**Kick-off: floor-standing spin coater**

Mask shops and small wafer lines need one machine that coats or develops a single substrate, then scrubs, rinses and spins it dry. We expect to build 20 a year. It is a premium product: cost matters, but after cleanliness and safety.

**Substrates**
- 300 mm wafers (SEMI M1, 0.775 thick) and 152 mm square masks (6.35 thick), with no change of parts between them.
- Seated within 1 mm of the spin axis.
- Touched from below only within 4 mm of a wafer's edge or 10 mm of a mask's.

**Process**
- At least 3000 rpm; ten substrates an hour.
- Two water-based chemicals, including TMAH developer, each reaching everywhere from centre to edge. Flammables are barred.
- Some recipes scrub the face. The back is rinsed and dried too.
- Hot rinse: 1 L/min at 60 °C, from water at 20 °C.

**Site**
- Cleanroom floor space 1200 × 1200 mm, both in use and while loading, with the service doors shut; never taller than 1800 mm, even open for loading.
- Loading deck no higher than 1000 mm. Mass up to 250 kg.
- Single-phase 230 V from an L6-30 socket, at most 20 A.
- DI water at 0.25 MPa (1/2 inch, with a 3/8 inch return), nitrogen at 0.2 MPa and air at 0.55 MPa (both 1/4 inch), a 1 inch NPT drain, and 3 inch extract hoses with 160 m³/h in total.

**Safety**
- Nobody may reach a turning substrate, and no closing part may catch a hand.
- An emergency stop toward each side of the machine.
- A 15 L leak must stay inside, and must shut off the water.

Choice of layout, processes and suppliers is open.

## Design

**What the brief really loads**

Three cases set the sizes. The first is spin. At 3300 rpm, a tenth over the target, the shaft turns at 346 rad/s. A 0.32 kg mask lying 0.57 mm off centre then pulls with 0.32 × 0.00057 × 346² = 22 N, round and round at 55 Hz. The second is power: 20 A at 230 V is 4600 W for everything. The third is liquid, which will get everywhere, so each drive must sit below a barrier and each drip needs a way to a tub.

**Fitting it on 1200 by 1200**

I put the bowl on the left and a narrow tower on the right. The tower holds most of the controls, with a dry electrical bay under them. The wet side needs 876 mm; a separate 400 mm electrical cabinet beside it would make 1276, so the bay goes inside the 1067 mm cabinet. The heater hangs in a box on a rear door, where it can be reached without opening the wet side.

The cover could slide or swing. Slid back by its own 708 mm, it would reach 1441 mm behind the front wall. Hinged at the rear and opened by 72°, it reaches about 1595 mm high. It swings.

Two air cylinders of 32 bore lift it. Their rods pull, so the area is (32² − 12²) × π/4 = 691 mm² each, and both give 760 N at 0.55 MPa. On an 80 mm lever that is 61 N m, or 52 after some 15% friction. The lid weighs about 7 kg with its centre about 330 mm from the hinge, which asks 23 N m. When open, the lever has shrunk to 44 mm, but the lid asks only about 7 N m.

**Holding a wafer and a mask in one chuck**

A vacuum chuck is simple, but it covers the back that must be rinsed. I hold the edges instead. The wafer lies in a 300.8 pocket on a ledge that begins at radius 147, and three sprung fingers press on its edge. The mask lies lower, in a 152.8 nest. Its seat is at 17.4 and the wafer's at 23, so both top faces come to the same height and one brush setting serves both.

The chuck is PP. Its bore, pocket and nest are milled in one setting, so that they share an axis. Twelve notches drain it and let fingers in at the wafer's edge. The rim runs from 15 below the floor's underside to 25 above it. Its middle, at 5, nearly matches that of the 12 mm floor, at 6; a rim above only would pull 6.5 mm off the floor's middle and bend it at speed. A steel hub carries the chuck, because PP under a screw creeps: the hub seats on the spindle metal to metal.

**Turning it, with a pipe up the middle**

A motor in line with the spindle would need no belt, but the back rinse needs that axis. So the spindle is hollow, 11 mm, and a 5M belt drives it from the side. A 3000 rpm servo of 750 W with 44 teeth on 40 gives 3300 rpm; one to one would leave no margin. Two 6205 bearings stand 140 mm apart. The cartridge bolts on from below, so it comes out with the bowl in place. Above it, the bowl's collar rises to 705 and a skirt on the hub hangs 15 mm over it.

Spindle and arm drives share one 12 mm aluminium plate on four rubber mounts. At 15 N/mm each in shear, and with an estimated 24 kg on them, the plate rides at √(60 000/24)/2π = 8 Hz, far under 55 Hz. The mounts stand on aluminium posts, which bear through steel spacers on the frame's rails and never on plastic.

**Reaching every point without shedding on it**

A linear gantry would put its slides in the chamber. Two swinging arms keep bearings and gears under the chamber floor; each tube rises through a standpipe with a hood 4 mm clear, so no arm seal rubs in the chamber. The arm axes stand 390 mm from the spindle and the nozzles 390 mm from their arm's axis, so their arcs cross the centre. At rest they hang about 245 mm or more from it, outside the chuck's 165. The two nozzles sit side by side, and both cross the axis. The brush arm rides on a 20 mm air lift.

**Keeping liquid, air and people in order**

Air enters through a 13 mm gap under the lid's round window, passes the substrate and leaves under a baffle in the bowl. Liquid runs in a sloped channel to the drain. If the drain blocks, a level switch trips 8 mm above the gutter, and at 13 mm an overflow leads to the spill tub, still 11 mm under the exhaust stubs.

The valve that lowers the lid gets power only while two buttons 674 mm apart are held; ISO 13851 is the guide. A coded switch takes the torque off all drives when the lid is open, and a standstill monitor keeps it shut until the spin motor rests.

Heating is where the brief fights itself. Lifting 1 L/min by 40 K takes 2790 W, so a 3000 W heater fits beside 750 W of spin and 300 W of controls. But water standing in the pipe goes cold between rinses. I let 0.6 L/min circulate back between rinses, so the rinse starts hot. Heating that during a rinse as well would take 4465 W and, with the rest, 24 A; on 3000 W the rinse would leave at about 47 °C. So a solenoid valve at the return shuts while the rinse runs, and stands open the rest of the time.

**Making twenty a year**

At 20 a year no mould pays. The cabinet is PP sheet, mostly 12.7 thick. That weighs 11.5 kg/m², like 1.5 mm stainless at 11.9, but it takes threads directly and hot-gas welds make it tight. Most sheets are routed flat, with 2 mm grooves to locate the neighbours, so inside corners carry the cutter's radius. PP creeps, so a welded frame of 25 × 25 × 3 stainless 304 tube takes the loads.

Bowl floor and splash rim are turned and then routed; the bowl wall is rolled hot from strip. Drive plates and housings are milled or turned 6061. The spindle is 316 with ground journals. Both arms are bent 316L tube. Wafer guides, forks and fingers are PEEK. Metal control plates and bent brackets are cut by laser.

I buy motors, bearings, seals, belt, cylinders, valves, heater, switchgear, hinges and latches.

**Putting it together**

Weld the frame; build tub, bay and walls round it; fit plumbing, the bench-wired electrical plate, harnesses and hoses while the top is open. Lower the finished drive stand onto its posts. Then drop in the welded deck and bowl, whose stubs push into sealed elbows. Chuck, arms and lid follow, then control panels, the heater door, the cord and the front doors.

**Check against the brief**

- Both substrates without a change of parts: met.
- Seat within 1 mm: met cold; 0.4 for a wafer and 0.57 for a mask across its corner, plus about 0.04 of fits. Missed if the hot rinse brings the chuck to 60 °C: its PP pocket then widens by some 1.8 and its nest by 0.9. That lets a wafer 1.3 off, as the sprung fingers don't centre it, and a mask 1.2, so both need a grip that centres them.
- Contact: met. A wafer pushed to one side is touched 3.4 mm in; a mask 5 mm along its sides and 6.9 mm at its corners.
- Speed: met by the drive, 3300 rpm. The stress at the warm chuck's notches is to be worked out, and the notched chuck still needs an overspeed test.
- Ten an hour: to be tested with real recipes.
- Two chemicals from centre to edge: met in geometry; the coating itself is to be tested. Scrub, back rinse and nitrogen drying are provided, and also to be tested.
- Hot rinse: not shown yet. With the return shut, 1 L/min starts hot and takes 2790 of the 3000 W, which could bring it to 63 °C at rated voltage, less what is lost on the way. Below 222 V it misses 60 °C, so the buyer must say how low the mains falls, and the heater may have to grow. What it holds at low voltage, and how steady it stays as the flow changes, are to be tested.
- Floor space: met, 1077 × 1080 over lock, stop guard and heater cover. Height: met, 1595 open. Deck: met, 900.
- Mass: met on an estimate of 205 kg; to be weighed.
- Current: met at rated load, 18 A: heater 13, spin drive 3.5, controls and safety 1.5. Missed at the peak while the chuck speeds up: 6.4 N m near 3300 rpm takes 2200 W, so 24 A in all. The control must cap that torque or rest the heater; the peaks are then to be tested.
- Service connections: met; water 1/2 and 3/8 inch, gases 1/4, drain 1 inch NPT, extract 3 inch. Extract: about 140 m³/h estimated, to be tested.
- Leak: met for volume in the cabinet. The tub is 1042 × 716 × 32 = 23.9 L, and over 20 L remain around what stands in it. A sensor in its sump has the inlet valve shut off the water, also to be tested. Missed in the heater box, which holds under 3 L behind its sill and then relies on the shut-off. That is to be tested. The box must overflow into the tub before it does so over its sill; how wide that way must be has to be worked out from the flow of a burst hose.
- Access to a turning substrate: missed if the belt tears, as the monitor reads only the motor's leads; the spindle needs its own speed sensor. The rest is to be tested on the first machine. Closing: missed for a second person, as the two buttons keep only the operator's hands away; that the lid stops when they are released is to be tested. The lid needs a pressure-sensitive edge along its front and sides that stops and raises it at a touch, with room in the deck so that the shut lid neither trips it nor stands off its gasket; along the rear, where an edge would scrape, the gap must be closed to fingers. The edge's force and overtravel are to be tested, above all near the hinge. Two emergency stops: met, on the left pod and on the tower.
- Volume of 20 a year: met, with no moulds. Cost: not costed. Cleanliness: particles left on a substrate are to be counted.

Some weak spots stay open. After an emergency stop the chuck coasts, with the lid held shut; the cut-off must wait until the drive has braked it. Both arms reach the centre, and only the control keeps them apart, so their home sensors must be interlocked by wire. The chamber floor is level, so some water stays on it; it needs a fall to the bowl. And the chuck passes the mounts' 8 Hz at 480 rpm, where recipes shouldn't linger: the control must bar that speed.

I haven't yet drawn these changes, or those to lid, heater box, chuck and spindle, into the model that follows, and I won't release it until all are in.

design.py (build123d, millimetres) builds the pieces and their assembly, and ends with product, the parts list, where each made piece names the folder of its shop programs. Its other words: bodies: what moves as one, the first standing still; joins: how the copies of a body hold; joints: a tree, each at 0 in the pose drawn; stops: copies that meet at the end of a range; loops: pins that close a linkage; couples: gears, screws, belts and cables; springs: their two ends; cables: drawn only; order: each copy with the way it comes from, and how far; show: about six seconds of the product at work; yearly: how many are made in a year; spec: the ratings, loads, sizes and flows of such a product; drives: what moves each axis; tools: tool points with their payload; harnesses: wires and cables with their ends, holds and runs, cut to length; tolerances: datums, sizes and fits that matter, by piece. Part 1 of 10:

FILE: design.py
"""Floor-standing spin coater: a welded PP cabinet on a stainless frame, with a powered lid, a belt-driven
spindle, a nozzle arm, a brush arm and a water heater on the rear door.

x runs from the left wall, y from the front wall backwards, z from the floor.
Walls, covers and doors are drawn lying flat, as the router cuts them.
"""

import math
from collections import namedtuple
from functools import cache

from build123d import *


# ---------------------------------------------------------------- sizes

# Cabinet
WIDTH, DEPTH = 1067, 826
BASE, DECK = 62, 900
WALL = 12.7  # 1/2 inch PP sheet
THIN_WALL = 9.5  # 3/8 inch PP sheet
EDGE = 5  # radius of the scraped corner welds
UNDER, DECK_EDGE = DECK - WALL, 3
DECK_CORNER, RUN_OUT, PILOT = 2, 8, 3  # inside corner by the tower; the round-over ends above it, round its cutter's pilot
COVER, COVER_GAP, LEDGE = 4, 0.6, 13  # flush covers, their play and the rebate that they lie on
BLANK_X, BLANK_Z = (678, 875), (515, 663)
REAR_PANEL_X, REAR_PANEL_Z = (98, 780), (456, 781)
BAY_COVER_Y, BAY_COVER_Z = (90, 736), (467, 848)
BAY_HINGE, BAY_COVER_OPEN = (22, 60), 165  # width and height of a leaf
BAY_FLOOR = 480  # top of the electrical bay's floor
SILL_HEIGHT, APRON_FALL, APRON_GAP = 32, 8, 2  # the tub holds 23 L; both aprons slope into it by so many degrees, and the doors shut clear of the front one
DRIP_LIP, DRIP_Z = (22, 12, 4.5), 178  # reach, fall and height of the lips that shed spray from the doors onto the apron
DADO, DADO_PLAY, DADO_END = 2, 0.2, 4.5  # grooves and rebates that locate sheets for welding: depth, play a side, end radius

# Frame
TUBE, TUBE_WALL, FOOT_BLOCK = 25, 3, (40, 50)
RAIL_INSET = WALL + TUBE / 2
BASE_RAIL_Z, TOP_RAIL_Z = BASE + TUBE / 2, UNDER - TUBE / 2
FRONT_RAIL_Y = 35  # set back behind the door hinges
CROSS_RAIL = WIDTH - 2 * (WALL + FOOT_BLOCK[0])
DECK_RAIL_X = 862  # carries the deck's edge beside the tower
FOOT_X, FOOT_Y = 42, 27
RIVET_NUTS, RIVET_GRIP = {4: (6, 10), 6: (9, 13)}, 5  # body and length for each thread, which begins behind the grip
RAIL_SLEEVE, HEAD_HOLE = 16, 10  # no screw clamps across a hollow rail: it has a sleeve, or its head passes one wall
FOOT_NUT = 6  # a thin nut, which the doors swing past
TUB_X, TUB_Y = (WALL - DADO, WIDTH - WALL + DADO), (42.5, DEPTH - 42.5)  # clear of the posts' weld beads
SILL_Y = ((TUB_Y[0], TUB_Y[0] + WALL), (TUB_Y[1] - WALL, TUB_Y[1]))
TUB = BASE + TUBE + WALL  # top of the spill tub's floor
APRON_X = (TUB_Y[0], WIDTH - TUB_Y[0])
SUMP_AT, SUMP, SUMP_WALL, SUMP_SPIGOT, SUMP_FLOOR = (790, 120), 80, 6, 4, BASE + 8  # the tub's lowest point, behind the right door
SUCTION, SUCTION_HEAD, SUCTION_Z = (16, 10), (32, 26), (SUMP_FLOOR + 1.5, 160)  # its coupling stands above a full tub
MAIN_RUNNEL, MAIN_DEPTH, RUNNEL, RUNNEL_CORNER = 30, (3.5, 6.5), 22, 5  # widths and depths of what falls to the sump
RUNNEL_HEADS = {227: (365, 1020), 279: (45,), 350: (670,), 520: (45, 1020), 750: (45, 1020)}  # y of each branch, and the x at which it begins

# Tower
TOWER_X = 876
TOWER_MID = (TOWER_X + WIDTH) / 2
TOWER_INSIDE = WIDTH - TOWER_X - 2 * WALL
DESK, KNEE_Y = 917, 275
SLOPE, SLOPE_ANGLE = 254, 32
BROW_Y = KNEE_Y + SLOPE * math.cos(math.radians(SLOPE_ANGLE))
TOWER_TOP = DESK + SLOPE * math.sin(math.radians(SLOPE_ANGLE))
MITRE = WALL * math.tan(math.radians(SLOPE_ANGLE / 2))
PLATE, PLATE_WIDTH = 2, 170
DESK_PLATE_Y, SCREEN_PLATE_Y = (11, KNEE_Y - 1), (1, SLOPE - 6)
BUTTON_X, BUTTON_Y = 37, (56, 128)
BUTTON_HOLE = 22.3  # IEC 60947-5-1 panel hole
SCREEN, SCREEN_CUT, SCREEN_Y = (146, 200), (126, 180), 129
TOWER_STOP_Y = 580
STOP_PANEL = 6  # what the emergency stop's collar can clamp
USB_AT, USB_SCREWS = (951, 803), 83.3  # single-gang wall plate, NEMA WD 6
KEY_AT = (1021, 805)
KEY_NUT, KEY_POCKET = 21, (25, 16)  # the ring nut slides in beside the post, along a pocket of this width and run

# Button pods
LEFT_POD_X, RIGHT_POD_X = (6, 208), (764, 876)
POD_TOP, POD_HEIGHT, POD_REACH, POD_ANGLE, POD_NOSE = 887, 202, 80, 35, 8
POD_PLATE, POD_PLATE_INSET = (-85, -3), 12
POD_STOP_X, POD_BUTTON_X = 58, 140  # from the left pod's left side

# Front doors
LEFT_DOOR_X, LEFT_DOOR_TOP = (37, 588), 513
RIGHT_DOOR_X, RIGHT_DOOR_TOP = (677, 1040), 441
DOOR_GAP, MULLION_TOP, LATCH_DROP = 1.5, 408, 20
DOOR_WINDOW_X, DOOR_WINDOW_Z, PANE_LAP = (375, 502), (237, 364), 20
PANE, PANE_PLAY, PANE_FOAM, PANE_RETAINER = 6, 0.2, 5, 5
DOOR_PIVOT_Y, HINGE_TAB = 20, 6
DOOR_STOP, DOOR_STOP_LAP, DOOR_STOP_PITCH = (40, 35), 10, 200
LATCH_GRIP, LATCH_CAM = 13.5, 3  # the cam clears the thickest sheet
LOCK_FLATS, LOCK_PLAY, LOCK_PANEL, LOCK_NUT, LOCK_RECESS = 14, 0.1, 7, (20, 4), 30  # latches and key switch sit in double-D holes, with a sunk nut behind
DOOR_HINGE_INSET, DOOR_SCREW_RISE = (32, 36), (30, 48)

# Lid
CX, CY = 444, 370  # the spindle's axis
LID_Y, LID_HALF, LID_WING, LID_WING_END, LID_CORNER = (25, 733), 338, 366, 510, 22
ROUND_WINDOW, ROUND_OPENING, ROUND_SCREWS, ROUND_THICK = 298, 264, 282, 6
AIR_GAP = 13  # the exhaust draws room air in under the round window
ARC_WINDOW, ARC_ANGLE, ARC_LAP, ARC_THICK = (178, 296), 59, 16, 3
ARC_SCREW_LAP, ARC_HOLE = 5, 4.2  # the holes leave 0.6 a side for the lid to grow under the pane
ARC_SEAL, ARC_SEAL_LAP, ARC_GROOVE = 3, 11.5, 2  # closed-cell EPDM sponge, squeezed by a third
BAR_HALF, BAR_Y, BAR_FOOT, BAR_HEIGHT, BAR_WALL, BAR_PITCH = 306, (33, 728), 28, 30, 4, 105
BAR_BREAK = 0.3  # chamfer on the edges that a hand meets
LID_TOP = DECK + WALL
BLOCK_Y, BLOCK_Z = (668, 729), (906, 933)
BLOCK_SCREW_Z = 925
LEVER_HALF, LEVER = 374, 6
BLOCK_REACH = LEVER_HALF - LEVER / 2 - BAR_HALF - BAR_WALL
LEVER_DOWEL = (6, 16)  # two a side, 30 apart, carry a stalled cylinder's 35 N m at 1170 N each
BRACKET = 12
SHOULDER = 10  # the levers float on it as the lid warms
BRACKET_HALF = LEVER_HALF + (SHOULDER + BRACKET) / 2
PIVOT_Y, PIVOT_Z, PIVOT_PIN = 738, 918, 8
LID_OPEN = 72
CRANK, CRANK_ANGLE = 85, -62  # the lever's tail under the deck
CYLINDER_Y, CYLINDER_Z = 430, 790  # the lid cylinders' rear pivot
CYLINDER_BORE, CYLINDER_STROKE, CYLINDER_CAP, PISTON = 32, 100, 35, 20
CYLINDER_PORTS = (32, 169)
CLEVIS, CLEVIS_SLOT, E_CLIP = 16, 32, (6, 12, 0.7)  # DIN 71752 8 x 32, DIN 6799
LID_SWITCH_SIZE, TAG, TAG_SEAT = (37, 26, 18), (22, 2), 2.5  # the switch reads its tag through the deck, over 13.2
SIDE_COVER_X, SIDE_COVER_Y = (7, 73), (100, 324)
REAR_STRIP_HALF, REAR_STRIP_Y, REAR_STRIP_CORNER = 323, (736, 817), 9

# Chamber and bowl
CHAMBER_X, CHAMBER_Y, CHAMBER_FLOOR = (CX - 320, CX + 320), (50, 714), 790
CHAMBER_WALL_Z = (CHAMBER_FLOOR - DADO, UNDER + DADO)
GASKET, GASKET_OFFSET, GASKET_GROOVE, GASKET_DEPTH = 5, 9, 4.8, 3.5
BOWL_R, BOWL_WALL, BOWL_BOTTOM = 284, 6, 595
GUTTER, GUTTER_R, BOWL_CROWN = 608, 162, 620
CHANNEL_R, CHANNEL_DEPTH, SPUR, SPUR_R = (164, 204), (1, 6), 56, 279  # the channel lies inside the baffle, clear of all stubs, and falls through a spur to the drain
BANK_R, BANK = 215, 3  # under the baffle the floor rises to the wall
COLLAR_R, COLLAR_TOP = 48, 705
RIM_R, RIM_FLANGE, RIM_HEIGHT, RIM_DRAIN = (228, 306), 6, 22, 14
RIM_SEGMENTS, BAFFLE_SEGMENTS, SEGMENT_GAP = 4, 3, 0.6  # each segment lifts out past the arms and the side tube
RIM_MIDDLES = {"right": 0, "rear": 90, "left": 180}
BAFFLE_R, BAFFLE, BAFFLE_NOTCHES, BAFFLE_NOTCH = CHANNEL_R[1] + 3, 42, 9, (16, 10)  # a notch's degrees and height
SIDE_TUBE_OFFSET = 285

# Ducts and rear connections
DUCT, DUCT_WALL, DUCT_BEND, DUCT_Z = 63, 3, 40, 405
EXHAUST_X, EXHAUST_FLANGE = (842, 972), (128, 100, 6)
EXHAUST_STUBS = ((CX + 232, CY + 84), (CX - 232, CY - 84))
STUB_TOP, STUB_LEAD = 632, (1.6, 6)  # above the liquid in the gutter; 15 degrees lead a stub into its lip ring
SOCKET, PUSH_SOCKET, STUB_PLAY = 22, 42, 10  # a stub ends 10 above the floor of its push-fit socket, for weld scatter and growth when hot
OVERFLOW_AT, OVERFLOW_Z = (CX + 240, CY - 20), (TUB + 40, STUB_TOP - 11)  # a blocked drain spills into the tub before it reaches the exhaust
LEVEL_AT, LEVEL_Z = (CX + 160, CY - 190), GUTTER + 8  # the level switch trips 5 under the overflow
DUCT_BOSS, BOSS_HOLE, BOSS_PASSAGE, BOSS_THREAD = (26, 28), 16, 8, 17
TAP_X, VENT_X = 580, (640, 700)  # on the long duct: its pressure tap, and downstream the canisters' vents
DRAUGHT_SWITCH, DRAUGHT_SCREWS, DRAUGHT_Y, DRAUGHT_Z = (62, 44), 78, (235, 130), 650
SPIGOT, DUCT_END = 75, DEPTH - 5
SUPPORT_X, SUPPORT_REACH = 300, 52
VENT_AT, VENT_SCREWS = (950, 188), 114
DRAIN, DRAIN_BEND, DRAIN_Z, DRAIN_SCREWS = 32, 25, 429, 36
DRAIN_STUB, DRAIN_END = (CX - 227, CY + 130), DEPTH - 20
DRAIN_TOP, DRAIN_SOCKET, DRAIN_PLAY = DRAIN_Z + 5, 18, 0.3  # the rear pipe falls by 1 in 60, within the play of the outlet's socket
DRAIN_THREAD, DRAIN_THREAD_Z, NPT_TAPER, NPT_NOSE = (33.4, 25.4 / 11.5), (10.5, 28), 1 / 16, 32.6  # 1 inch NPT, ASME B1.20.1
ELBOW_SOCKET = 6  # wall of an elbow's socket, which lies on its support
DRAIN_SUPPORT_Z = (340, DRAIN_TOP - DRAIN / 2 - ELBOW_SOCKET)
DRAIN_FLANGE = (-2 * WALL, -WALL)
SERVICE_X = 78
RETURN_Z, AIR_Z, NITROGEN_Z, WATER_Z, SPARE_Z = 312, 263, 214, 161, 113
SIGNAL_AT = (912, 824)
GLAND_AT = (1000, 790)
CORD, PLUG_TERMINALS = 16, 66  # the cord's diameter, and how deep in its plug its cores are screwed

# Drive stand and spindle
DRIVE_PLATE_Z, DRIVE_PLATE_BACK = (528, 540), 380
STAND_X, STAND_Y, STAND_POST, STAND_SPACER = (CX - 160, CX + 160), (CY - 18, CY + 310), 50, 24
POST_SEAL, POST_GROOVE, POST_GAP = (STAND_SPACER, 3, 2.3), 32, 0.3  # a post stands on its steel spacer, clear of the tub
ISOLATOR, ISOLATOR_STUD = (30, 30), (8, 20)  # spindle and arms ride on them together, at 8 Hz: a mask off centre shakes them by 0.05 at most
MOTOR_PLATE_HALF, MOTOR_PLATE_Y, MOTOR_PLATE_Z, GUARD = 83, (-60, 238), (464, 472), 1.5
PILLAR_X, PILLAR_Y = (CX - 62, CX + 62), (CY + 32, CY + 222)
BELT_PITCH, SPINDLE_TEETH, MOTOR_TEETH, BELT_CENTRES = 5, 40, 44, 170
PULLEY_Z, PULLEY_HEIGHT = 473, 30
MOTOR_Y = CY + BELT_CENTRES
MOTOR_CIRCLE, MOTOR_PILOT, MOTOR_FLANGE, MOTOR_SHAFT, PULLEY_SEAT = 90, 70, 8, 19, 22
MOTOR_TURN, BELT_TAKE_UP = -30, 4  # so turned, the motor's screws stand clear of the belt
SPINDLE_BEARING, SPINDLE_BEARING_Z = (25, 52, 15, 33.6), (518, 658)  # 6205: bore, outside, width, inner ring
SPACER_Z, WAVE_ROOM = (SPINDLE_BEARING_Z[0] + SPINDLE_BEARING[2], SPINDLE_BEARING_Z[1]), 2.5
HOUSING_R, HOUSING_Z, HOUSING_FLANGE, HOUSING_PILOT, PILOT_LEAD, SEAL_CAP = 38, (514, 675), 112, 78, 0.8, 12
SPINDLE_SEAL, SEAL_WIDTH, SEAL_OVERSIZE = (32, 47), 7, 0.08  # DIN 3760
SPINDLE_BORE, SPINDLE_THREAD, NUT, NUT_FLATS = 11, (25, 1.5), 14, 36
SPINDLE_FLANGE, SPINDLE_RIM, CHUCK_SEAT, SHIM, HUB_FOOT, CHUCK_PILOT = 716, 10, 54, 1, 3, 26
SPINDLE_NOSE, NOSE_BEARING, NOSE_SEAL = 17, (10, 19, 5, 12.9), (10, 22)  # a sealed stainless 6800 centres the backside nozzle
NOSE_SEAT, NOSE_DRILL, NOSE_ROOM, WEEP, WEEP_Z = 30, 17, 19.4, 3, SPINDLE_FLANGE - 7  # the room between seal and bearing drains through the flange, over the bowl's collar
BACKSIDE_TUBE, BACKSIDE_Z, BACKSIDE_HEAD, BACKSIDE_BRIM = (8, 5), (424, 692), 44, CHUCK_PILOT - 1
CHUCK_Z = SPINDLE_FLANGE + SHIM + HUB_FOOT
CHUCK_R, CHUCK_FLOOR, WAFER_LEDGE, LEDGE_R, CHUCK_RIM = 165, 12, 23, 147, 25
UNDER_RIM = 15  # mirrors the rim above the floor, so that the spinning disc stays flat
CHUCK_NOTCHES, CHUCK_NOTCH = 12, 50  # three hold fingers; the others drain, and let a hand at the wafer's edge from opposite sides
HUB_BOSS, HUB_CIRCLE, HUB_FLANGE, SKIRT_R, SKIRT = 60, 42, 9, (COLLAR_R + 4, COLLAR_R + 7), 30
CLAMP_RING, CLAMP_CIRCLE = (104, 4), 84
WAFER, WAFER_THICK, MASK, MASK_THICK = 300, 0.775, 152, 6.35  # SEMI M1 wafer, SEMI P1 mask
WAFER_POCKET, POCKET_LEAD, MASK_NEST, NEST_RELIEF = WAFER + 0.8, 0.8, MASK + 0.8, 8
NEST_BOSS, NEST_TOP, NEST_LEAD, NEST_LEDGE = 38, WAFER_LEDGE - 1.5, 2, 5  # the mask lies on its outer 4.6, outside its quality area
GUIDE, GUIDE_SHANK, GUIDE_COUNT = (8, 3.5, 11), (5, 10), 6  # diameter, upright height and height: they catch a wafer 3.8 off centre
MASK_SEAT = round(WAFER_LEDGE + WAFER_THICK - MASK_THICK, 1)  # mask and wafer meet the brush at one height
GRIP_COUNT, GRIP_R, GRIP_PIN, GRIP_STOP, FINGER, FINGER_TAIL = 3, 155.5, 3, 6.5, 5, 16
GRIP_SWING, GRIP_OVER, STOP_HOLE = 24, 4, 6.15  # a finger opens so far, and shuts so much further without a wafer
TOGGLE, ANCHOR_PIN, ANCHOR_NECK = polar(12, 18), (2, 24), 9.5  # the springs' pin on a shut finger; open, it lies 6 degrees past centre
GRIP_SPRING, GRIP_COILS, GRIP_FREE, GRIP_FITTED = (3.6, 0.6), 20, 22, 25  # outside and wire; lengths between the pins: 2.1 N/mm, 6.3 N as fitted
ANCHOR_R = GRIP_R + TOGGLE[0] - math.sqrt((GRIP_FITTED + ANCHOR_PIN[0]) ** 2 - TOGGLE[1] ** 2)
FORK_R, FORK_WIDTH, FORK, FORK_SEAT, FORK_SCREW_R = (112, CHUCK_R), 14, 6, GRIP_PIN - 0.05, (119, 131)
GRIP_Z, FINGER_BORE, ANCHOR_SEAT = CHUCK_FLOOR + FORK / 2, GRIP_PIN + 0.1, ANCHOR_PIN[0] - 0.05

# Arms
ARM_OFFSET, ARM_REACH, ARM_PARK, ARM_SWING = 276, 390, 38, 44
ARM_Y = CY + ARM_OFFSET
ARM_PLATE_Z, ARM_STAND_Y = (633, 643), 78
ARM_BOSS, BOSS_BORE, BOSS_SPIGOT, LABYRINTH = (34, 26), 24, 30, 4  # an arm and its hood run 4 clear of the boss
HOOD, HOOD_ROOF, HOOD_CORD, HOOD_GROOVE = 33, 7, 2, (19.2, 2.6)
ARM_BEARING, ARM_HOUSING = (20, 42, 12, 27), 70  # 6004
ARM_BEARING_RISE = (-3, ARM_HOUSING - ARM_BEARING[2])  # the lower bearing stands out, and centres the housing in its plate
ARM_TUBE, ARM_WALL, ARM_BEND, ARM_SOCKET_Z, ARM_SOCKET, ARM_BORE = 16, 2, 32, 718, 27, 12
TUBE_SOCKET = ARM_TUBE + 0.2  # takes stock tube of 16 +-0.1
NOZZLE_ARM_Z, BRUSH_ARM_Z, NOZZLE_PITCH, NOZZLE_Z = 858, 878, 20, 790
HEAD_X, HEAD_WIDTH, HEAD_PLATE, HEAD_SLOT, ARM_END = (-95, 11), 22, 4, 9.6, -70  # along the arm, from the nozzles
HEAD_DROP = math.sqrt(ARM_TUBE ** 2 - HEAD_SLOT ** 2) / 2
CHEMICAL_TUBE, HEAD_LANE, HEAD_GLAND, HEAD_ELBOW = 4, 2.7, 5, (14, 24)  # an elbow's height and reach
STEM_THREAD, STEM_END, STEM_NECK, STEM_FLATS, STEM_BORE, STEM_WASHER = (10, 1), 8, 12, 14, 5.5, 1
BRUSH_Z, BRUSH_LIFT = 779, 20  # with the lift on its end stop, the sponge is pressed 0.8 onto the substrate, with about 3 N
BRUSH_NUT, BRUSH_SET = 5, 3  # the brush screws up or down by 3 to set that, and its nut locks it
BRUSH_R, BRUSH_HOLDER, BRUSH_SOCKET, BRUSH_THREAD, BRUSH_STUD, BRUSH_FEED = 23, 44, 8, 25, 20, 6.5
BRUSH_GLAND = 3
BRUSH_FLOOR = BRUSH_SOCKET + 0.8 * BRUSH_GLAND
BRUSH_CAP, CAP_RECESS = 12, 6.5
GEAR_TEETH, PINION_TEETH, GEAR_Z, GEAR_FACE, BACKLASH = 100, 20, 616, 8, 0.1  # module 1
GEAR_CENTRES = (GEAR_TEETH + PINION_TEETH) / 2
STOP_PIN, STOP_SEAT, STOP_PIN_R, SENSOR_R, GEAR_HUB = 10, 9.96, 37, 43, 40
STOP_SLOT, STOP_OVERRUN = STOP_PIN + 1, 0.3  # the pin stops an arm so many degrees past either end, before it meets bowl or rim
STEPPER_PILOT = 22  # NEMA 17
LIFT_SCREWS = (70, 18)

SPOUT = polar(25, -15)  # 1.1 L/min leaves the side tube at 2.3 m/s, and lands on the middle of the substrate

# Bent tubes: diameter, wall, radius of the bends, and the corners of the centre line
TUBES = {
    "side": (6.35, 1.6, 16, (0, -30), (0, 48), (178, 48), (178 + SPOUT[0], 48 + SPOUT[1])),
    "nozzle": (ARM_TUBE, ARM_WALL, ARM_BEND, (0, 0), *[(x, NOZZLE_ARM_Z - ARM_SOCKET_Z) for x in (0, ARM_REACH + ARM_END)]),
    "brush": (ARM_TUBE, ARM_WALL, ARM_BEND, (0, 0), *[(x, BRUSH_ARM_Z - ARM_SOCKET_Z) for x in (0, ARM_REACH)],
              (ARM_REACH, BRUSH_Z + BRUSH_HOLDER - BRUSH_SOCKET - ARM_SOCKET_Z)),
}

# Heater door and box
HEATER_DOOR_X, HEATER_DOOR_Z = (305, 664), (66, 868)
HEATER_HINGE_X, HEATER_HINGE_Y, HEATER_HINGE_Z = 674, DEPTH + 8.5, (195, 815)
HINGE_HALF = 32
HEATER_DOOR_OPEN, HINGE_LEAF = 93, 3
DOOR_SCREW_AT, DOOR_HOLE_DROP = (316, 853), 15
BOX_X, BOX_Z, BOX_Y, BOX_COVER = (305, 602), (66, 821), (DEPTH + WALL, DEPTH + 160), 3
BOX_INSIDE = (BOX_X[0] + WALL, BOX_X[1] - WALL)
SHELF_Z, BOX_SILL_TOP = 589, 157
BACK_PLATE_X, BACK_PLATE_Z, BACK_PLATE = (323, 584), (600, 800), 6
BOX_RAIL_Z, BOX_RAIL, RAIL_HEIGHT = 694, 260, 7.5  # EN 60715 top-hat rail, 35 x 7.5
RAIL_SLOT, RAIL_PITCH = (18, 5.2), 25
HEATER_X, HEATER_Z, HEATER, JACKET_SEAM = 496, (150, 545), 102, 350
SHELF_HOLES, SLEEVE_Z, TIE_Z = ((-118, 99), (116, 99), (116, 130)), (380, 692), (260, 390, 664)
LEAD_TIE, LEAD_TIE_Z, LEAD_REACH = 10, (320, 500), 10  # the bundle, the ties' heights, and how far they stand off the box's side
HEATER_PORT, HEATER_LEADS = (-18, 32), (18, 32)
BOX_PASSAGE = (566, 588), (170, 210)  # the hoses pass the heater door here, and above them a gland each takes its feed and its control cables
WALL_PASSAGE = (535, 625), (BOX_PASSAGE[1][0], 305)  # behind the door: room for glands and cables to swing out
FEED_Z, FEED_SLOPE, BOX_SENSOR_AT = 182, 35, (548, 862)  # the feed hose slopes down to its elbow

# Plumbing and electrical bay
PANEL_X, PANEL_Y, PANEL_TOP = (60, 1045), 245, 350
PANEL_FEET = ((PANEL_X[0], 165), (240, 470), (695, 720), (980, PANEL_X[1]))  # tubes and spills pass between them
CANISTER, CANISTER_RING, CANISTERS = 150, 160, ((120, 148), (285, 148))
CUP_AT, CUP_FOOT, COUPLING_AT = (452, 140), 144, (452, 70, 245)
VALVE_PITCH, VALVE_Z, PORT_HEIGHT = 60, 215, 20
VALVE_X = [490 + k * VALVE_PITCH for k in range(6)]  # two chemicals, brush water, back rinse, hot rinse, nitrogen
HEADER_X, HEADER_Z, HEADER = (640, 820), 325, (120, 40)  # water and nitrogen
GALLERY, GALLERY_DEPTH, TEE = 10, (HEADER[0] + VALVE_PITCH) / 2, 50
REGULATOR_X, REGULATOR_Z = (857, 927), 225  # nitrogen and air
MANIFOLD_AT, STATIONS, STATION_PITCH = (1002, 250), 8, 17
FILTER_AT, FILTER_PORTS = (412, 322), 32
BALL_VALVE, BYPASS_VALVE, CHECK_VALVE, VALVE_BORE = (26, 44), (20, 30), (22, 30), 8  # across flats and length
INLET_SOLENOID, VENT_SOLENOID, BULKHEAD = (60, 60), (32, 42), 30  # length of the body and reach of the coil; a bulkhead's thread
UNION_THREAD, UNION_COLLAR, UNION_NECK, VENT_PORT = 10, (14, 3), (11, 12), 25  # a vent valve's union, and how far its third port stands aside
CONTROL_PLATE_Y, CONTROL_PLATE_Z, CONTROL_PLATE = (110, 716), (530, 880), 4  # it enters the bay low, and is lifted
BAY_X = TOWER_X + WALL
CONTROL_X = BAY_X + CONTROL_PLATE
CONTROL_RAIL_Y, CONTROL_RAIL_Z, CONTROL_RAIL = 360, (600, 780), 470
SERVO_DRIVE_AT, FAN_AT = (682, 735), (700, 965)  # the fan blows room air in through the right wall, and keeps the bay above the cabinet's pressure
BOARD_AT, BOARD_SIZE, BOARD_THICK, BOARD_CORNER, STANDOFF = (655, 587), (110, 90), 1.6, 2, 12
BOARD_PLUGS = {
    **{name: (12 * (k - 3), -37) for k, name in enumerate(("start", "stop", "brush home", "nozzle home", "lift", "leak", "airflow"))},
    **{name: (x, 37) for name, x in (("valves", -32), ("alarm", -4), ("power", 5), ("heater", 15.5), ("flow", 26), ("sensors", 38))},
    "two-hand": (-13, 37.5), "supply": (-47, -25), "controller": (-2, -1),
}
LUG, STUD_FLANGE, LOCK_WASHER, SPRING_WASHER, STAND_WASHER = 0.8, 0.8, 0.6, 1.2, 2.5
MOUTH, TIER = 10, 12  # a device's first clamp lies so far under its shoulder, and each further tier so much deeper
DUCT_DEPTH, DUCT_SHEET, DUCT_BEAD, DUCT_FOOT, DUCT_SLOTS, DUCT_SLOT = 80, 1.5, 1.6, 12, 12.5, 8  # slotted wire duct: depth, wall, bead, and the start, pitch and width of the slots
DUCT_SIZES = {"control": (CONTROL_RAIL, 25), "field": (CONTROL_RAIL, 40), "mains": (495, 25)}  # length and width
FINGERS_OUT = {"control": [(15.5, -1)], "field": [(k + 0.5, 1) for k in (2, 3, 5, 6)], "mains": []}  # broken out for the drives' cables: pitches from the middle, and wall
MAINS_DUCT_AT, FIELD_DUCT_Z = (CONTROL_RAIL_Y + 8 * DUCT_SLOTS, 865), BAY_FLOOR + 22  # mains above the rails, 24 V between them, and what leaves the bay below
FRONT_WAY, REAR_WAY, FLOOR_WAY, WAY = (70, 790), (776, 570), (916, 735), 50  # cable ways out of the bay
ENTRY, ENTRY_THICK, ENTRY_SCREWS = 64, 5, 50  # a plate with clamping grommets seals each way
GROMMETS = {  # of each way: the harness, its place from the way's middle, and its diameter
    "front": {"Front": (0, 0, 13)},
    "rear": {"Drive stand": (-8, -9, 16), "Spin motor": (11, 10, 12)},
    "floor": {"Heater feed": (-14, -6, 14), "Heater control": (0, 15, 12), "Plumbing": (12, -9, 16)},
}
RECEPTACLE, TAB_PITCH = 8, 8  # height of a round socket and depth of a flat one; from tab to tab
PLUGGABLE, D_SUB, USB_A, IDC = (5.08, 9), {9: (17, 8.4), 15: (25.3, 8.4)}, (12.5, 5.1), (38, 6.5)  # pitch or width, and height: IEC 60807-3, USB 2.0, IEC 60603-13

# Supports of tubes and cables
COMB_X, COMB_Z = (330, 540, 750), TUB + 12
COMB_LANES = ((395, 10), (428, 6.35), (442, 6.35))  # y and width: the four hoses of left lid cylinder and brush lift, nitrogen, air
COMB_Y = (COMB_LANES[0][0] - 20, COMB_LANES[-1][0] + 12)
HOOK_FOOT, HOOK_HEIGHT, FRONT_SLOT, REAR_SLOT = 10, 31, 7, 13  # what is left under a hook's slot, its height, and the slots' widths
FRONT_RUN, FRONT_HOOK_X, POD_WAY = (25, POD_TOP - 105), (200, 470, 740), 24
REAR_RUN_Y, REAR_RUNS, HEATER_RUN_Z = 750, ((810, 215), (850, 264)), (228, 264)  # the heater's feed and its control cables: at their hooks, and at their glands
FRONT_HOOKS = [(x, FRONT_RUN[1] - HOOK_FOOT - FRONT_SLOT / 2) for x in FRONT_HOOK_X]
REAR_HOOKS = [(x, z - HOOK_FOOT - REAR_SLOT / 2) for x, z in REAR_RUNS]
HOSE_LOOP_X = 410  # slack for the 130 that the open heater door draws out
CLIP, TRUNK_CLIP, CLIP_REACH, CLIP_STRAP = 11, 16, 22, 1  # P-clips: bores, from the screw to the bundle, and the strap
TRUNK_CLIP_X, STAND_CLIP_X, SPIN_CLIP_X, ARM_CLIP = 740, (620, 500, 380), (700, 570), 72  # along the drive plate's rear edge, and from an arm's axis
TIE_MOUNT, TIE_SEAT = (22, 16, 7.5), 2.5  # a saddle for cable ties, and its floor under the screw
RISER_Y = {"front": FRONT_WAY[0], "tower": 90, "feed": FLOOR_WAY[1] - 6, "earth": REAR_WAY[0] - 22}  # where bundles climb the partition in the bay
PILOT_RUN_Z, SENSOR_RUN_Z, REAR_RUN_Z = 193, 255, 325  # pilot hoses and sensor leads behind the plumbing panel, and the cables of inlet and return valve along the rear wall

# Fine threads of bought parts: diameter and pitch
PORT, PORT_DEPTH = (16, 1.5), 15
SIDE_THREAD, BACKSIDE_THREAD, SENSOR_THREAD, DOOR_GLAND = (12, 1.5), (14, 1.5), (8, 1), (20, 1.5)
GAS_PORT, WATER_PORT, GLAND_THREAD, AIRFLOW_THREAD, LATCH_THREAD, KEY_THREAD = (12, 1), (20, 1.5), (25, 1.5), (30, 1.5), (16, 1.5), (16, 1)

TIGHT = 0.02  # interference of bearings pressed into aluminium
K5 = 0.01  # interference of a ground journal in its bearing
SLIP = 0.04  # play of a pilot or socket
PITCH = {3: 0.5, 4: 0.7, 5: 0.8, 6: 1, 8: 1.25, 10: 1.5}
CLEARANCE = {3: 3.4, 4: 4.5, 5: 5.5, 6: 6.6, 8: 9, 10: 11}

# ---------------------------------------------------------------- places

UP, DOWN, FORE, AFT, LEFT, RIGHT = (0, 0, 1), (0, 0, -1), (0, -1, 0), (0, 1, 0), (-1, 0, 0), (1, 0, 0)
SIDES = (-1, 1)


def at(x, y, z, way=UP, turn=0):
    """A place whose z points along way; on an upright face its y points up."""
    across = Vector(RIGHT) if way[2] else Vector(UP).cross(Vector(way))
    return Location(Plane((x, y, z), x_dir=across, z_dir=way)) * Rot(0, 0, turn)


def mid(limits):
    return sum(limits) / 2


def size(limits):
    return limits[1] - limits[0]


def inset(limits, by):
    return limits[0] + by, limits[1] - by


def about(centre, length):
    return centre - length / 2, centre + length / 2


def grid(home, us, vs, height=0):
    return [home * Pos(u, v, height) for u in us for v in vs]


def circle(home, diameter, count, start=0):
    return [home * Pos(*polar(diameter / 2, start + k * 360 / count)) for k in range(count)]


def crank_pin(opening):
    """From a lid cylinder's rear pivot to its pin in the lever."""
    y, z = polar(CRANK, CRANK_ANGLE - opening)
    return Vector(0, PIVOT_Y + y - CYLINDER_Y, PIVOT_Z + z - CYLINDER_Z)


FRONT_FACE, FRONT_WALL, REAR_WALL = at(0, 0, 0, FORE), at(0, WALL, 0, FORE), at(0, DEPTH, 0, FORE)
LEFT_WALL, RIGHT_WALL, PARTITION = at(0, 0, 0, RIGHT), at(WIDTH - WALL, 0, 0, RIGHT), at(TOWER_X, 0, 0, RIGHT)
BLANK_COVER, BAY_COVER = at(0, COVER, 0, FORE), at(WIDTH - THIN_WALL, 0, 0, RIGHT)
BAY_HINGES = [Pos(WIDTH + 3, BAY_COVER_Y[0], z) for z in inset(BAY_COVER_Z, 70)]
BAY_LATCH = at(WIDTH, BAY_COVER_Y[1] - LEDGE - LATCH_DROP, mid(BAY_COVER_Z), RIGHT, -90)
TUB_FLOOR, TUB_DRAIN = Pos(0, 0, TUB - WALL), Pos(SUMP_AT[0] + SUMP / 4, SUMP_AT[1], SUCTION_Z[1])
SILLS = [at(0, ys[1], TUB, FORE) for ys in SILL_Y]
TUB_APRONS = [at(x, y, TUB + SILL_HEIGHT, UP, turn) * Rot(APRON_FALL, 0, 0) * Pos(0, -gap) for x, y, turn, gap in ((0, SILL_Y[1][0], 0, 0), (WIDTH, SILL_Y[0][1], 180, APRON_GAP))]
DRIP_LINE = Pos(0, WALL, DRIP_Z)
FEET = grid(Pos(), inset((0, WIDTH), FOOT_X), inset((0, DEPTH), FOOT_Y))
FOOT_BLOCKS = [foot * Pos(0, 0, BASE_RAIL_Z) * Rot(*turn) for foot, turn in zip(FEET, ((0, 0, 0), (180, 0, 0), (0, 180, 0), (0, 0, 180)))]
FRONT_RAIL, REAR_RAIL = (at(WALL + FOOT_BLOCK[0], y, BASE_RAIL_Z, RIGHT) for y in (FRONT_RAIL_Y + TUBE / 2, DEPTH - RAIL_INSET))
DRIVE_RAILS = [at(WALL + TUBE, y, BASE_RAIL_Z, RIGHT) for y in STAND_Y]
TOP_RAILS = [at(WALL, y, TOP_RAIL_Z, RIGHT) for y in inset((0, DEPTH), RAIL_INSET)]

DESK_FACE, TOP_FACE = Pos(TOWER_MID, 0, DESK), Pos(TOWER_MID, 0, TOWER_TOP)
SLOPE_FACE = Pos(TOWER_MID, KNEE_Y, DESK) * Rot(SLOPE_ANGLE, 0, 0)
LEFT_POD, RIGHT_POD = Pos(LEFT_POD_X[0], 0, POD_TOP), Pos(RIGHT_POD_X[0], 0, POD_TOP)
LEFT_POD_FACE, RIGHT_POD_FACE = LEFT_POD * Rot(POD_ANGLE, 0, 0), RIGHT_POD * Rot(POD_ANGLE, 0, 0)
CLOSE_BUTTONS = [LEFT_POD_FACE * Pos(POD_BUTTON_X, mid(POD_PLATE), PLATE), RIGHT_POD_FACE * Pos(size(RIGHT_POD_X) / 2, mid(POD_PLATE), PLATE)]
DESK_BUTTONS, DESK_LAMPS = (grid(DESK_FACE, [side * BUTTON_X], BUTTON_Y, PLATE) for side in SIDES)
STOP_BUTTONS = [LEFT_POD_FACE * Pos(POD_STOP_X, mid(POD_PLATE), PLATE) * Rot(0, 0, 90), TOP_FACE * Pos(0, TOWER_STOP_Y)]
KEY_SWITCH = FRONT_FACE * Pos(*KEY_AT)

DOOR_HINGE_X = [inset(xs, by) for xs, by in zip((LEFT_DOOR_X, RIGHT_DOOR_X), DOOR_HINGE_INSET)]
DOOR_HINGES = [Pos(x, DOOR_PIVOT_Y, BASE) for xs in DOOR_HINGE_X for x in xs]
LATCHES = [FRONT_FACE * Pos(mid(xs), top - LATCH_DROP) for xs, top in ((LEFT_DOOR_X, LEFT_DOOR_TOP), (RIGHT_DOOR_X, RIGHT_DOOR_TOP))]
PANE_FRAME = at(0, WALL + PANE_RETAINER, 0, FORE)
DOOR_STOPS = [place for latch in LATCHES for place in grid(latch, about(0, DOOR_STOP_PITCH), [LATCH_DROP - DOOR_STOP_LAP], -WALL - THIN_WALL)]

DECK_PLATE, DECK_COVER, LID = Pos(0, 0, UNDER), Pos(0, 0, DECK - COVER), Pos(CX, 0, DECK)
RAIL_INSERTS = [at(x, y, UNDER, DOWN) for x in about(CX, 690) for y in inset((0, DEPTH), RAIL_INSET)]
BRACKET_INSERTS = [at(x, y, UNDER, DOWN) for x in about(CX, 2 * BRACKET_HALF) for y in (395, 712, 768)]
DECK_INSERTS = RAIL_INSERTS + BRACKET_INSERTS
SIDE_COVERS = [DECK_COVER, DECK_COVER * Pos(TOWER_X, sum(SIDE_COVER_Y)) * Rot(0, 0, 180)]
WINDOWS, ROUND_PANE = Pos(CX, CY, LID_TOP), Pos(CX, CY, LID_TOP + AIR_GAP)
WINDOW_SPACERS = circle(WINDOWS, ROUND_SCREWS, 8, 22.5)
BARS = {side: Pos(CX + side * BAR_HALF, 0, LID_TOP) for side in SIDES}
BLOCKS = {side: Pos(CX + side * (BAR_HALF + BAR_WALL), BLOCK_Y[1], BLOCK_Z[1]) for side in SIDES}
LEVERS = [at(CX + side * LEVER_HALF, PIVOT_Y, PIVOT_Z, RIGHT) for side in SIDES]
LEVER_DOWELS = [at(CX + side * (LEVER_HALF + LEVER / 2), y, z, (-side, 0, 0)) for side in SIDES for y, z in ((697, 912), (723, 927))]
BRACKETS = [at(CX + side * BRACKET_HALF, PIVOT_Y, PIVOT_Z, RIGHT) for side in SIDES]
PIVOTS = [at(CX + side * (BRACKET_HALF - BRACKET / 2), y, z, (-side, 0, 0)) for y, z in ((PIVOT_Y, PIVOT_Z), (CYLINDER_Y, CYLINDER_Z)) for side in SIDES]
CYLINDERS = [Location(Plane((CX + side * LEVER_HALF, CYLINDER_Y, CYLINDER_Z), x_dir=RIGHT, z_dir=crank_pin(0))) for side in SIDES]
CLEVISES = [place * Pos(0, 0, crank_pin(0).length) for place in CYLINDERS]
CLEVIS_PINS = [clevis * at(side * CLEVIS / 2, 0, 0, (-side, 0, 0)) for clevis, side in zip(CLEVISES, SIDES)]
CLEVIS_CLIPS = [pin * Pos(0, 0, CLEVIS + 0.3) for pin in CLEVIS_PINS]
LID_SWITCH = at(CX + LID_WING - 16, 70, UNDER, DOWN, 90)
LID_TAG = LID_SWITCH * Pos(0, 0, -WALL - TAG_SEAT)

CHAMBER_PLATE, SPLASH_RIM = Pos(0, 0, CHAMBER_FLOOR - WALL), Pos(CX, CY, CHAMBER_FLOOR)
SIDE_TUBE = at(CX - SIDE_TUBE_OFFSET, CY - SIDE_TUBE_OFFSET, CHAMBER_FLOOR, UP, 45)
SIDE_UNION = SIDE_TUBE * Pos(0, 0, TUBES["side"][3][1] - 5)
EXHAUST_FLANGES = [at(x, DEPTH, DUCT_Z, AFT) for x in EXHAUST_X]
VENT, DRAIN_OUTLET = at(VENT_AT[0], DEPTH, VENT_AT[1], AFT), at(SERVICE_X, DEPTH, DRAIN_Z, AFT)
DRAIN_RUN = Vector(0, DRAIN_END - DRAIN_SOCKET / 2 - DRAIN_STUB[1], DRAIN_Z - DRAIN_TOP)
DRAIN_CORNER = Location(Plane((SERVICE_X, DRAIN_STUB[1], DRAIN_TOP), x_dir=RIGHT, z_dir=DRAIN_RUN))
ELBOW_SUPPORT_X = about(EXHAUST_STUBS[0][0] + DUCT_BEND, SUPPORT_REACH)
CROSS_DUCTS = [at(x + DUCT_BEND, y, DUCT_Z, RIGHT) for x, y in EXHAUST_STUBS]
# The pressure taps of the short and the long duct, then the two vents
DUCT_BOSSES = [Pos(x, EXHAUST_STUBS[n][1], DUCT_Z + DUCT / 2) for n, xs in enumerate(([mid((EXHAUST_STUBS[0][0], EXHAUST_X[0]))], [TAP_X, *VENT_X])) for x in xs]
DUCT_PORTS = [place * Pos(0, 0, DUCT_BOSS[1]) for place in DUCT_BOSSES]
DRAUGHT_SWITCHES, LEVEL_SWITCH = [at(TOWER_X, y, DRAUGHT_Z, LEFT) for y in DRAUGHT_Y], at(*LEVEL_AT, BOWL_BOTTOM, DOWN)
DRAUGHT_PORT, DRAUGHT_GLAND = (at(0, side * DRAUGHT_SWITCH[0] / 2, height, (0, side, 0)) for side, height in zip(SIDES, (14, 32)))

CABLE_ENTRIES = [*[at(TOWER_X - ENTRY_THICK, *way, RIGHT) for way in (FRONT_WAY, REAR_WAY)], Pos(*FLOOR_WAY, BAY_FLOOR - WALL - ENTRY_THICK)]
BAFFLES = [at(CX, CY, GUTTER, UP, 180 + k * 360 / BAFFLE_SEGMENTS) for k in range(BAFFLE_SEGMENTS)]

DRIVE_PLATE, MOTOR_PLATE = Pos(CX, CY, DRIVE_PLATE_Z[0]), Pos(CX, CY, MOTOR_PLATE_Z[0])
STAND_POSTS, PILLARS = grid(Pos(), STAND_X, STAND_Y, TUB + POST_GAP), grid(Pos(), PILLAR_X, PILLAR_Y, MOTOR_PLATE_Z[1])
ISOLATORS = grid(Pos(), STAND_X, STAND_Y, DRIVE_PLATE_Z[0] - ISOLATOR[1])
SPINDLE, SPINDLE_HOUSING, SPINDLE_CAP = Pos(CX, CY, PULLEY_Z), Pos(CX, CY, HOUSING_Z[0]), Pos(CX, CY, HOUSING_Z[1])
SPIN_MOTOR, MOTOR_PULLEY = Pos(CX, MOTOR_Y, MOTOR_PLATE_Z[0]), Pos(CX, MOTOR_Y, PULLEY_Z)
MOTOR_CASE = SPIN_MOTOR * Rot(0, 0, MOTOR_TURN)
MOTOR_HOLES = circle(MOTOR_CASE, MOTOR_CIRCLE, 4, 45)
BELT_GUARDS = [MOTOR_PLATE * at(0, mid(MOTOR_PLATE_Y), 0, UP, turn) for turn in (0, 180)]
BEARING_NUT, HEIGHT_SHIM, CHUCK = (Pos(CX, CY, z) for z in (SPINDLE_BEARING_Z[0], SPINDLE_FLANGE, CHUCK_Z))
NOSE = HEIGHT_SHIM * Pos(0, 0, SPINDLE_NOSE - NOSE_SEAT)
GUIDES = circle(Pos(0, 0, CHUCK_RIM), WAFER_POCKET + GUIDE[0], GUIDE_COUNT, 180 / CHUCK_NOTCHES)
FORKS = [CHUCK * at(0, 0, CHUCK_FLOOR, UP, (k + 0.5) * 360 / GRIP_COUNT) for k in range(GRIP_COUNT)]
FORK_PINS = [at(GRIP_R + reach, 0, FORK / 2, FORE) for reach in (0, GRIP_STOP)]
FINGERS = [fork * FORK_PINS[0] for fork in FORKS]
ANCHORS = [at(ANCHOR_R, 0, FORK / 2, FORE), FORK_PINS[0] * Pos(*TOGGLE)]
SPRING_LINE = Location(Plane(ANCHORS[0].position, x_dir=AFT, z_dir=ANCHORS[1].position - ANCHORS[0].position))
GRIP_SPRINGS = [fork * SPRING_LINE * Pos(side * ANCHOR_NECK, 0, ANCHOR_PIN[0] / 2) for fork in FORKS for side in SIDES]

# The brush arm stands on the left (-1), the nozzle arm on the right (1).
ARMS = {"brush": -1, "nozzle": 1}
ARM_AXIS = {side: Pos(CX + side * ARM_OFFSET, ARM_Y, 0) for side in SIDES}
ARM = {side: ARM_AXIS[side] * Rot(0, 0, -90 - side * (45 - ARM_PARK)) for side in SIDES}
ARM_PLATES = [ARM_AXIS[-1] * Pos(0, 0, ARM_PLATE_Z[0]), ARM_AXIS[1] * Pos(0, 0, ARM_PLATE_Z[1]) * Rot(0, 180, 0)]
ARM_HOUSINGS = [ARM_AXIS[side] * Pos(0, 0, ARM_PLATE_Z[1]) for side in SIDES]
ARM_MOTOR = {side: ARM_AXIS[side] * Pos(-side * GEAR_CENTRES, 0) for side in SIDES}
ARM_STAND = {side: ARM_AXIS[side] * Pos(0, ARM_STAND_Y, DRIVE_PLATE_Z[1]) for side in SIDES}
FLAG_ANGLE = 90 - ARM_SWING / 2
PINION_PHASE = -FLAG_ANGLE % (360 / GEAR_TEETH) * GEAR_TEETH / PINION_TEETH
ARM_GEAR = {side: ARM_AXIS[side] * at(0, 0, GEAR_Z, UP, -90 + side * (90 - FLAG_ANGLE)) for side in SIDES}
ARM_PINION = {side: ARM_MOTOR[side] * at(0, 0, GEAR_Z, UP, 90 + 180 / PINION_TEETH - side * PINION_PHASE) for side in SIDES}
NOZZLES = grid(ARM[1], [ARM_REACH], about(0, NOZZLE_PITCH), NOZZLE_Z)  # side by side, so that each crosses the spindle's axis
NOZZLE_HEAD = ARM[1] * Pos(ARM_REACH, 0, NOZZLE_ARM_Z - HEAD_DROP - HEAD_PLATE)
HEAD_ELBOWS = grid(NOZZLE_HEAD, [0], about(0, NOZZLE_PITCH), HEAD_PLATE)
HOODS = [ARM_AXIS[side] * Pos(0, 0, z - ARM_BEND) for side, z in zip(SIDES, (BRUSH_ARM_Z, NOZZLE_ARM_Z))]
BRUSH, BRUSH_TOP = (ARM[-1] * Pos(ARM_REACH, 0, BRUSH_Z + rise) for rise in (0, BRUSH_HOLDER))

HEATER_DOOR, BOX_BACK, BOX_LID = (at(0, y, 0, FORE) for y in (BOX_Y[0], BOX_Y[0] + BACK_PLATE, BOX_Y[1] + BOX_COVER))
BOX_SIDES = [at(x, 0, 0, RIGHT) for x in (BOX_X[0], BOX_INSIDE[1])]
BOX_ENDS = [Pos(mid(BOX_X), BOX_Y[0], BOX_Z[1] - WALL), Pos(mid(BOX_X), BOX_Y[0], BOX_Z[0] + WALL) * Rot(0, 180, 0)]
BOX_SHELF = Pos(mid(BOX_X), BOX_Y[0], SHELF_Z - WALL / 2)
SLEEVE = Pos(mid(BOX_X), BOX_Y[0]) * Pos(*SHELF_HOLES[2])
LEAD_RUN, FEED_RUN = (Pos(BOX_INSIDE[1] - LEAD_REACH, y) for y in (BOX_Y[0] + 32, SLEEVE.position.Y))
LEAD_TIES = [*[LEAD_RUN * Pos(0, 0, z) for z in LEAD_TIE_Z], FEED_RUN * Pos(0, 0, TIE_Z[0])]
DOOR_GLANDS = [at(mid(BOX_PASSAGE[0]), DEPTH, z, FORE) for z in HEATER_RUN_Z]
HEATER_HINGES = [Pos(HEATER_HINGE_X, HEATER_HINGE_Y, z) for z in HEATER_HINGE_Z]
HEATER_AXIS = Pos(HEATER_X, mid(BOX_Y), 0)
HEATER_BRACKETS = [HEATER_AXIS * Pos(0, 0, HEATER_Z[1]), HEATER_AXIS * Pos(0, 0, HEATER_Z[0]) * Rot(0, 180, 0)]
HEATER_IN, HEATER_OUT = (HEATER_AXIS * at(*HEATER_PORT, z, way) for z, way in zip(inset(HEATER_Z, -14), (RIGHT, LEFT)))
FEED_STEM = mid(BOX_PASSAGE[0]) - HEATER_IN.position.X
FEED_ELBOW = HEATER_IN * at(0, 0, FEED_STEM, UP, 180 - FEED_SLOPE)
BOX_SWITCH, BAY_SWITCH = at(BOX_INSIDE[0], BOX_Y[1], 730, RIGHT), Pos(WIDTH - THIN_WALL, 580, BAY_FLOOR)
PLUMBING_PANEL, PANEL_FACE = at(0, PANEL_Y + WALL, 0, FORE), at(0, PANEL_Y, 0, FORE)
HEADERS, FILTER = grid(PANEL_FACE, HEADER_X, [HEADER_Z], PORT_HEIGHT), PANEL_FACE * Pos(*FILTER_AT)
# A header's ports: two below, two above, one behind, and the end of its gallery.
HEADER_PORTS = ([at(x, side * HEADER[1] / 2, 0, (0, side, 0)) for side in SIDES for x in about(0, VALVE_PITCH)]
                + [at(0, 0, -PORT_HEIGHT, DOWN), at(HEADER[0] / 2, 0, 0, RIGHT)])
WATER_PORTS, NITROGEN_PORTS = ([header * port for port in HEADER_PORTS] for header in HEADERS)
# The hot tee stands over the rinse valve: its ports lead down to that, up to the bypass, and back to the heater.
HOT_TEE = PANEL_FACE * Pos(VALVE_X[4], HEADER_Z, PORT_HEIGHT)
TEE_PORTS = [at(0, side * TEE / 2, 0, (0, side, 0)) for side in SIDES] + HEADER_PORTS[4:5]
HOT_PORTS = [HOT_TEE * port for port in TEE_PORTS]
UNIONS = [port * Pos(0, 0, CHECK_VALVE[1]) for port in NITROGEN_PORTS[2:4]]
VENT_VALVES = [union * Pos(0, 0, UNION_NECK[1]) for union in UNIONS]
INLET_VALVE, RETURN_VALVE = (at(SERVICE_X, DEPTH - BULKHEAD, z, FORE, -90) for z in (WATER_Z, RETURN_Z))
REDUCERS = [at(x, PANEL_Y - PORT_HEIGHT, VALVE_Z - 36, DOWN) for x in VALVE_X[:2]]
FILTER_IN, FILTER_OUT = (at(x, 8, 29, AFT) for x in about(0, FILTER_PORTS))
WATER_VALVE, BALL_STEM, NEEDLE_STEM = FILTER * FILTER_IN, at(0, 0, BALL_VALVE[1] / 2, AFT), at(0, 0, BYPASS_VALVE[1] / 2, AFT)
# A clip's place is its screw's seat; its ring lies toward y, and its bundle runs along x.
STAND_CLIPS, SPIN_CLIPS = ([at(x, CY + DRIVE_PLATE_BACK, mid(DRIVE_PLATE_Z), AFT, turn) for x in xs] for xs, turn in (((TRUNK_CLIP_X, *STAND_CLIP_X), 0), (SPIN_CLIP_X, 180)))
ARM_CLIPS = {side: ARM_AXIS[side] * at(-side * ARM_CLIP, ARM_STAND_Y + 18, mid(ARM_PLATE_Z), AFT, 90 * side) for side in SIDES}
CLIPS = [*STAND_CLIPS[1:], *SPIN_CLIPS, *ARM_CLIPS.values()]
LEAK_SENSORS = [Pos(SUMP_AT[0] - SUMP / 4, SUMP_AT[1], SUMP_FLOOR), Pos(*BOX_SENSOR_AT, BOX_Z[0] + WALL)]
BACKSIDE_TEE = MOTOR_PLATE * Pos(0, 0, -55)
CONTROL_BACK, CONTROL_FACE = at(CONTROL_X - CONTROL_PLATE, 0, 0, RIGHT), at(CONTROL_X, 0, 0, RIGHT)
SERVO_DRIVE, BOARD, BAY_FAN = CONTROL_FACE * Pos(*SERVO_DRIVE_AT), CONTROL_BACK * Pos(*BOARD_AT, STANDOFF), at(WIDTH - WALL, *FAN_AT, LEFT)
BOARD_HOLES = [about(0, length - 10) for length in BOARD_SIZE]
# Each earth lug points along its own y.
EARTHS = {
    "plate": CONTROL_FACE * Pos(610, 790),
    "frame": at(925, DEPTH - WALL - TUBE - STUD_FLANGE, TOP_RAIL_Z, FORE, 180),
    "desk": DESK_FACE * at(0, mid(BUTTON_Y), -STUD_FLANGE, DOWN, 180),
    "screen": SLOPE_FACE * at(0, 24, -STUD_FLANGE, DOWN, 90),
    "stand": at(CX + 110, CY + 355, DRIVE_PLATE_Z[1], UP, -90),
}
DUCTS = {"control": CONTROL_FACE * Pos(CONTROL_RAIL_Y, mid(CONTROL_RAIL_Z)), "field": CONTROL_BACK * Pos(CONTROL_RAIL_Y, FIELD_DUCT_Z), "mains": CONTROL_FACE * Pos(*MAINS_DUCT_AT)}
CONTACT_BLOCKS = ([place * Pos(0, 0, -PLATE) for place in CLOSE_BUTTONS + DESK_BUTTONS + DESK_LAMPS]
                  + [place * at(0, 0, -panel, UP, -90) for place, panel in zip(STOP_BUTTONS, (PLATE, STOP_PANEL))])
BLOCK_CLAMPS = [at(x, y, -40, DOWN) for x in (-7, 0, 7) for y in (-10, -3)]  # two contacts and the lamp
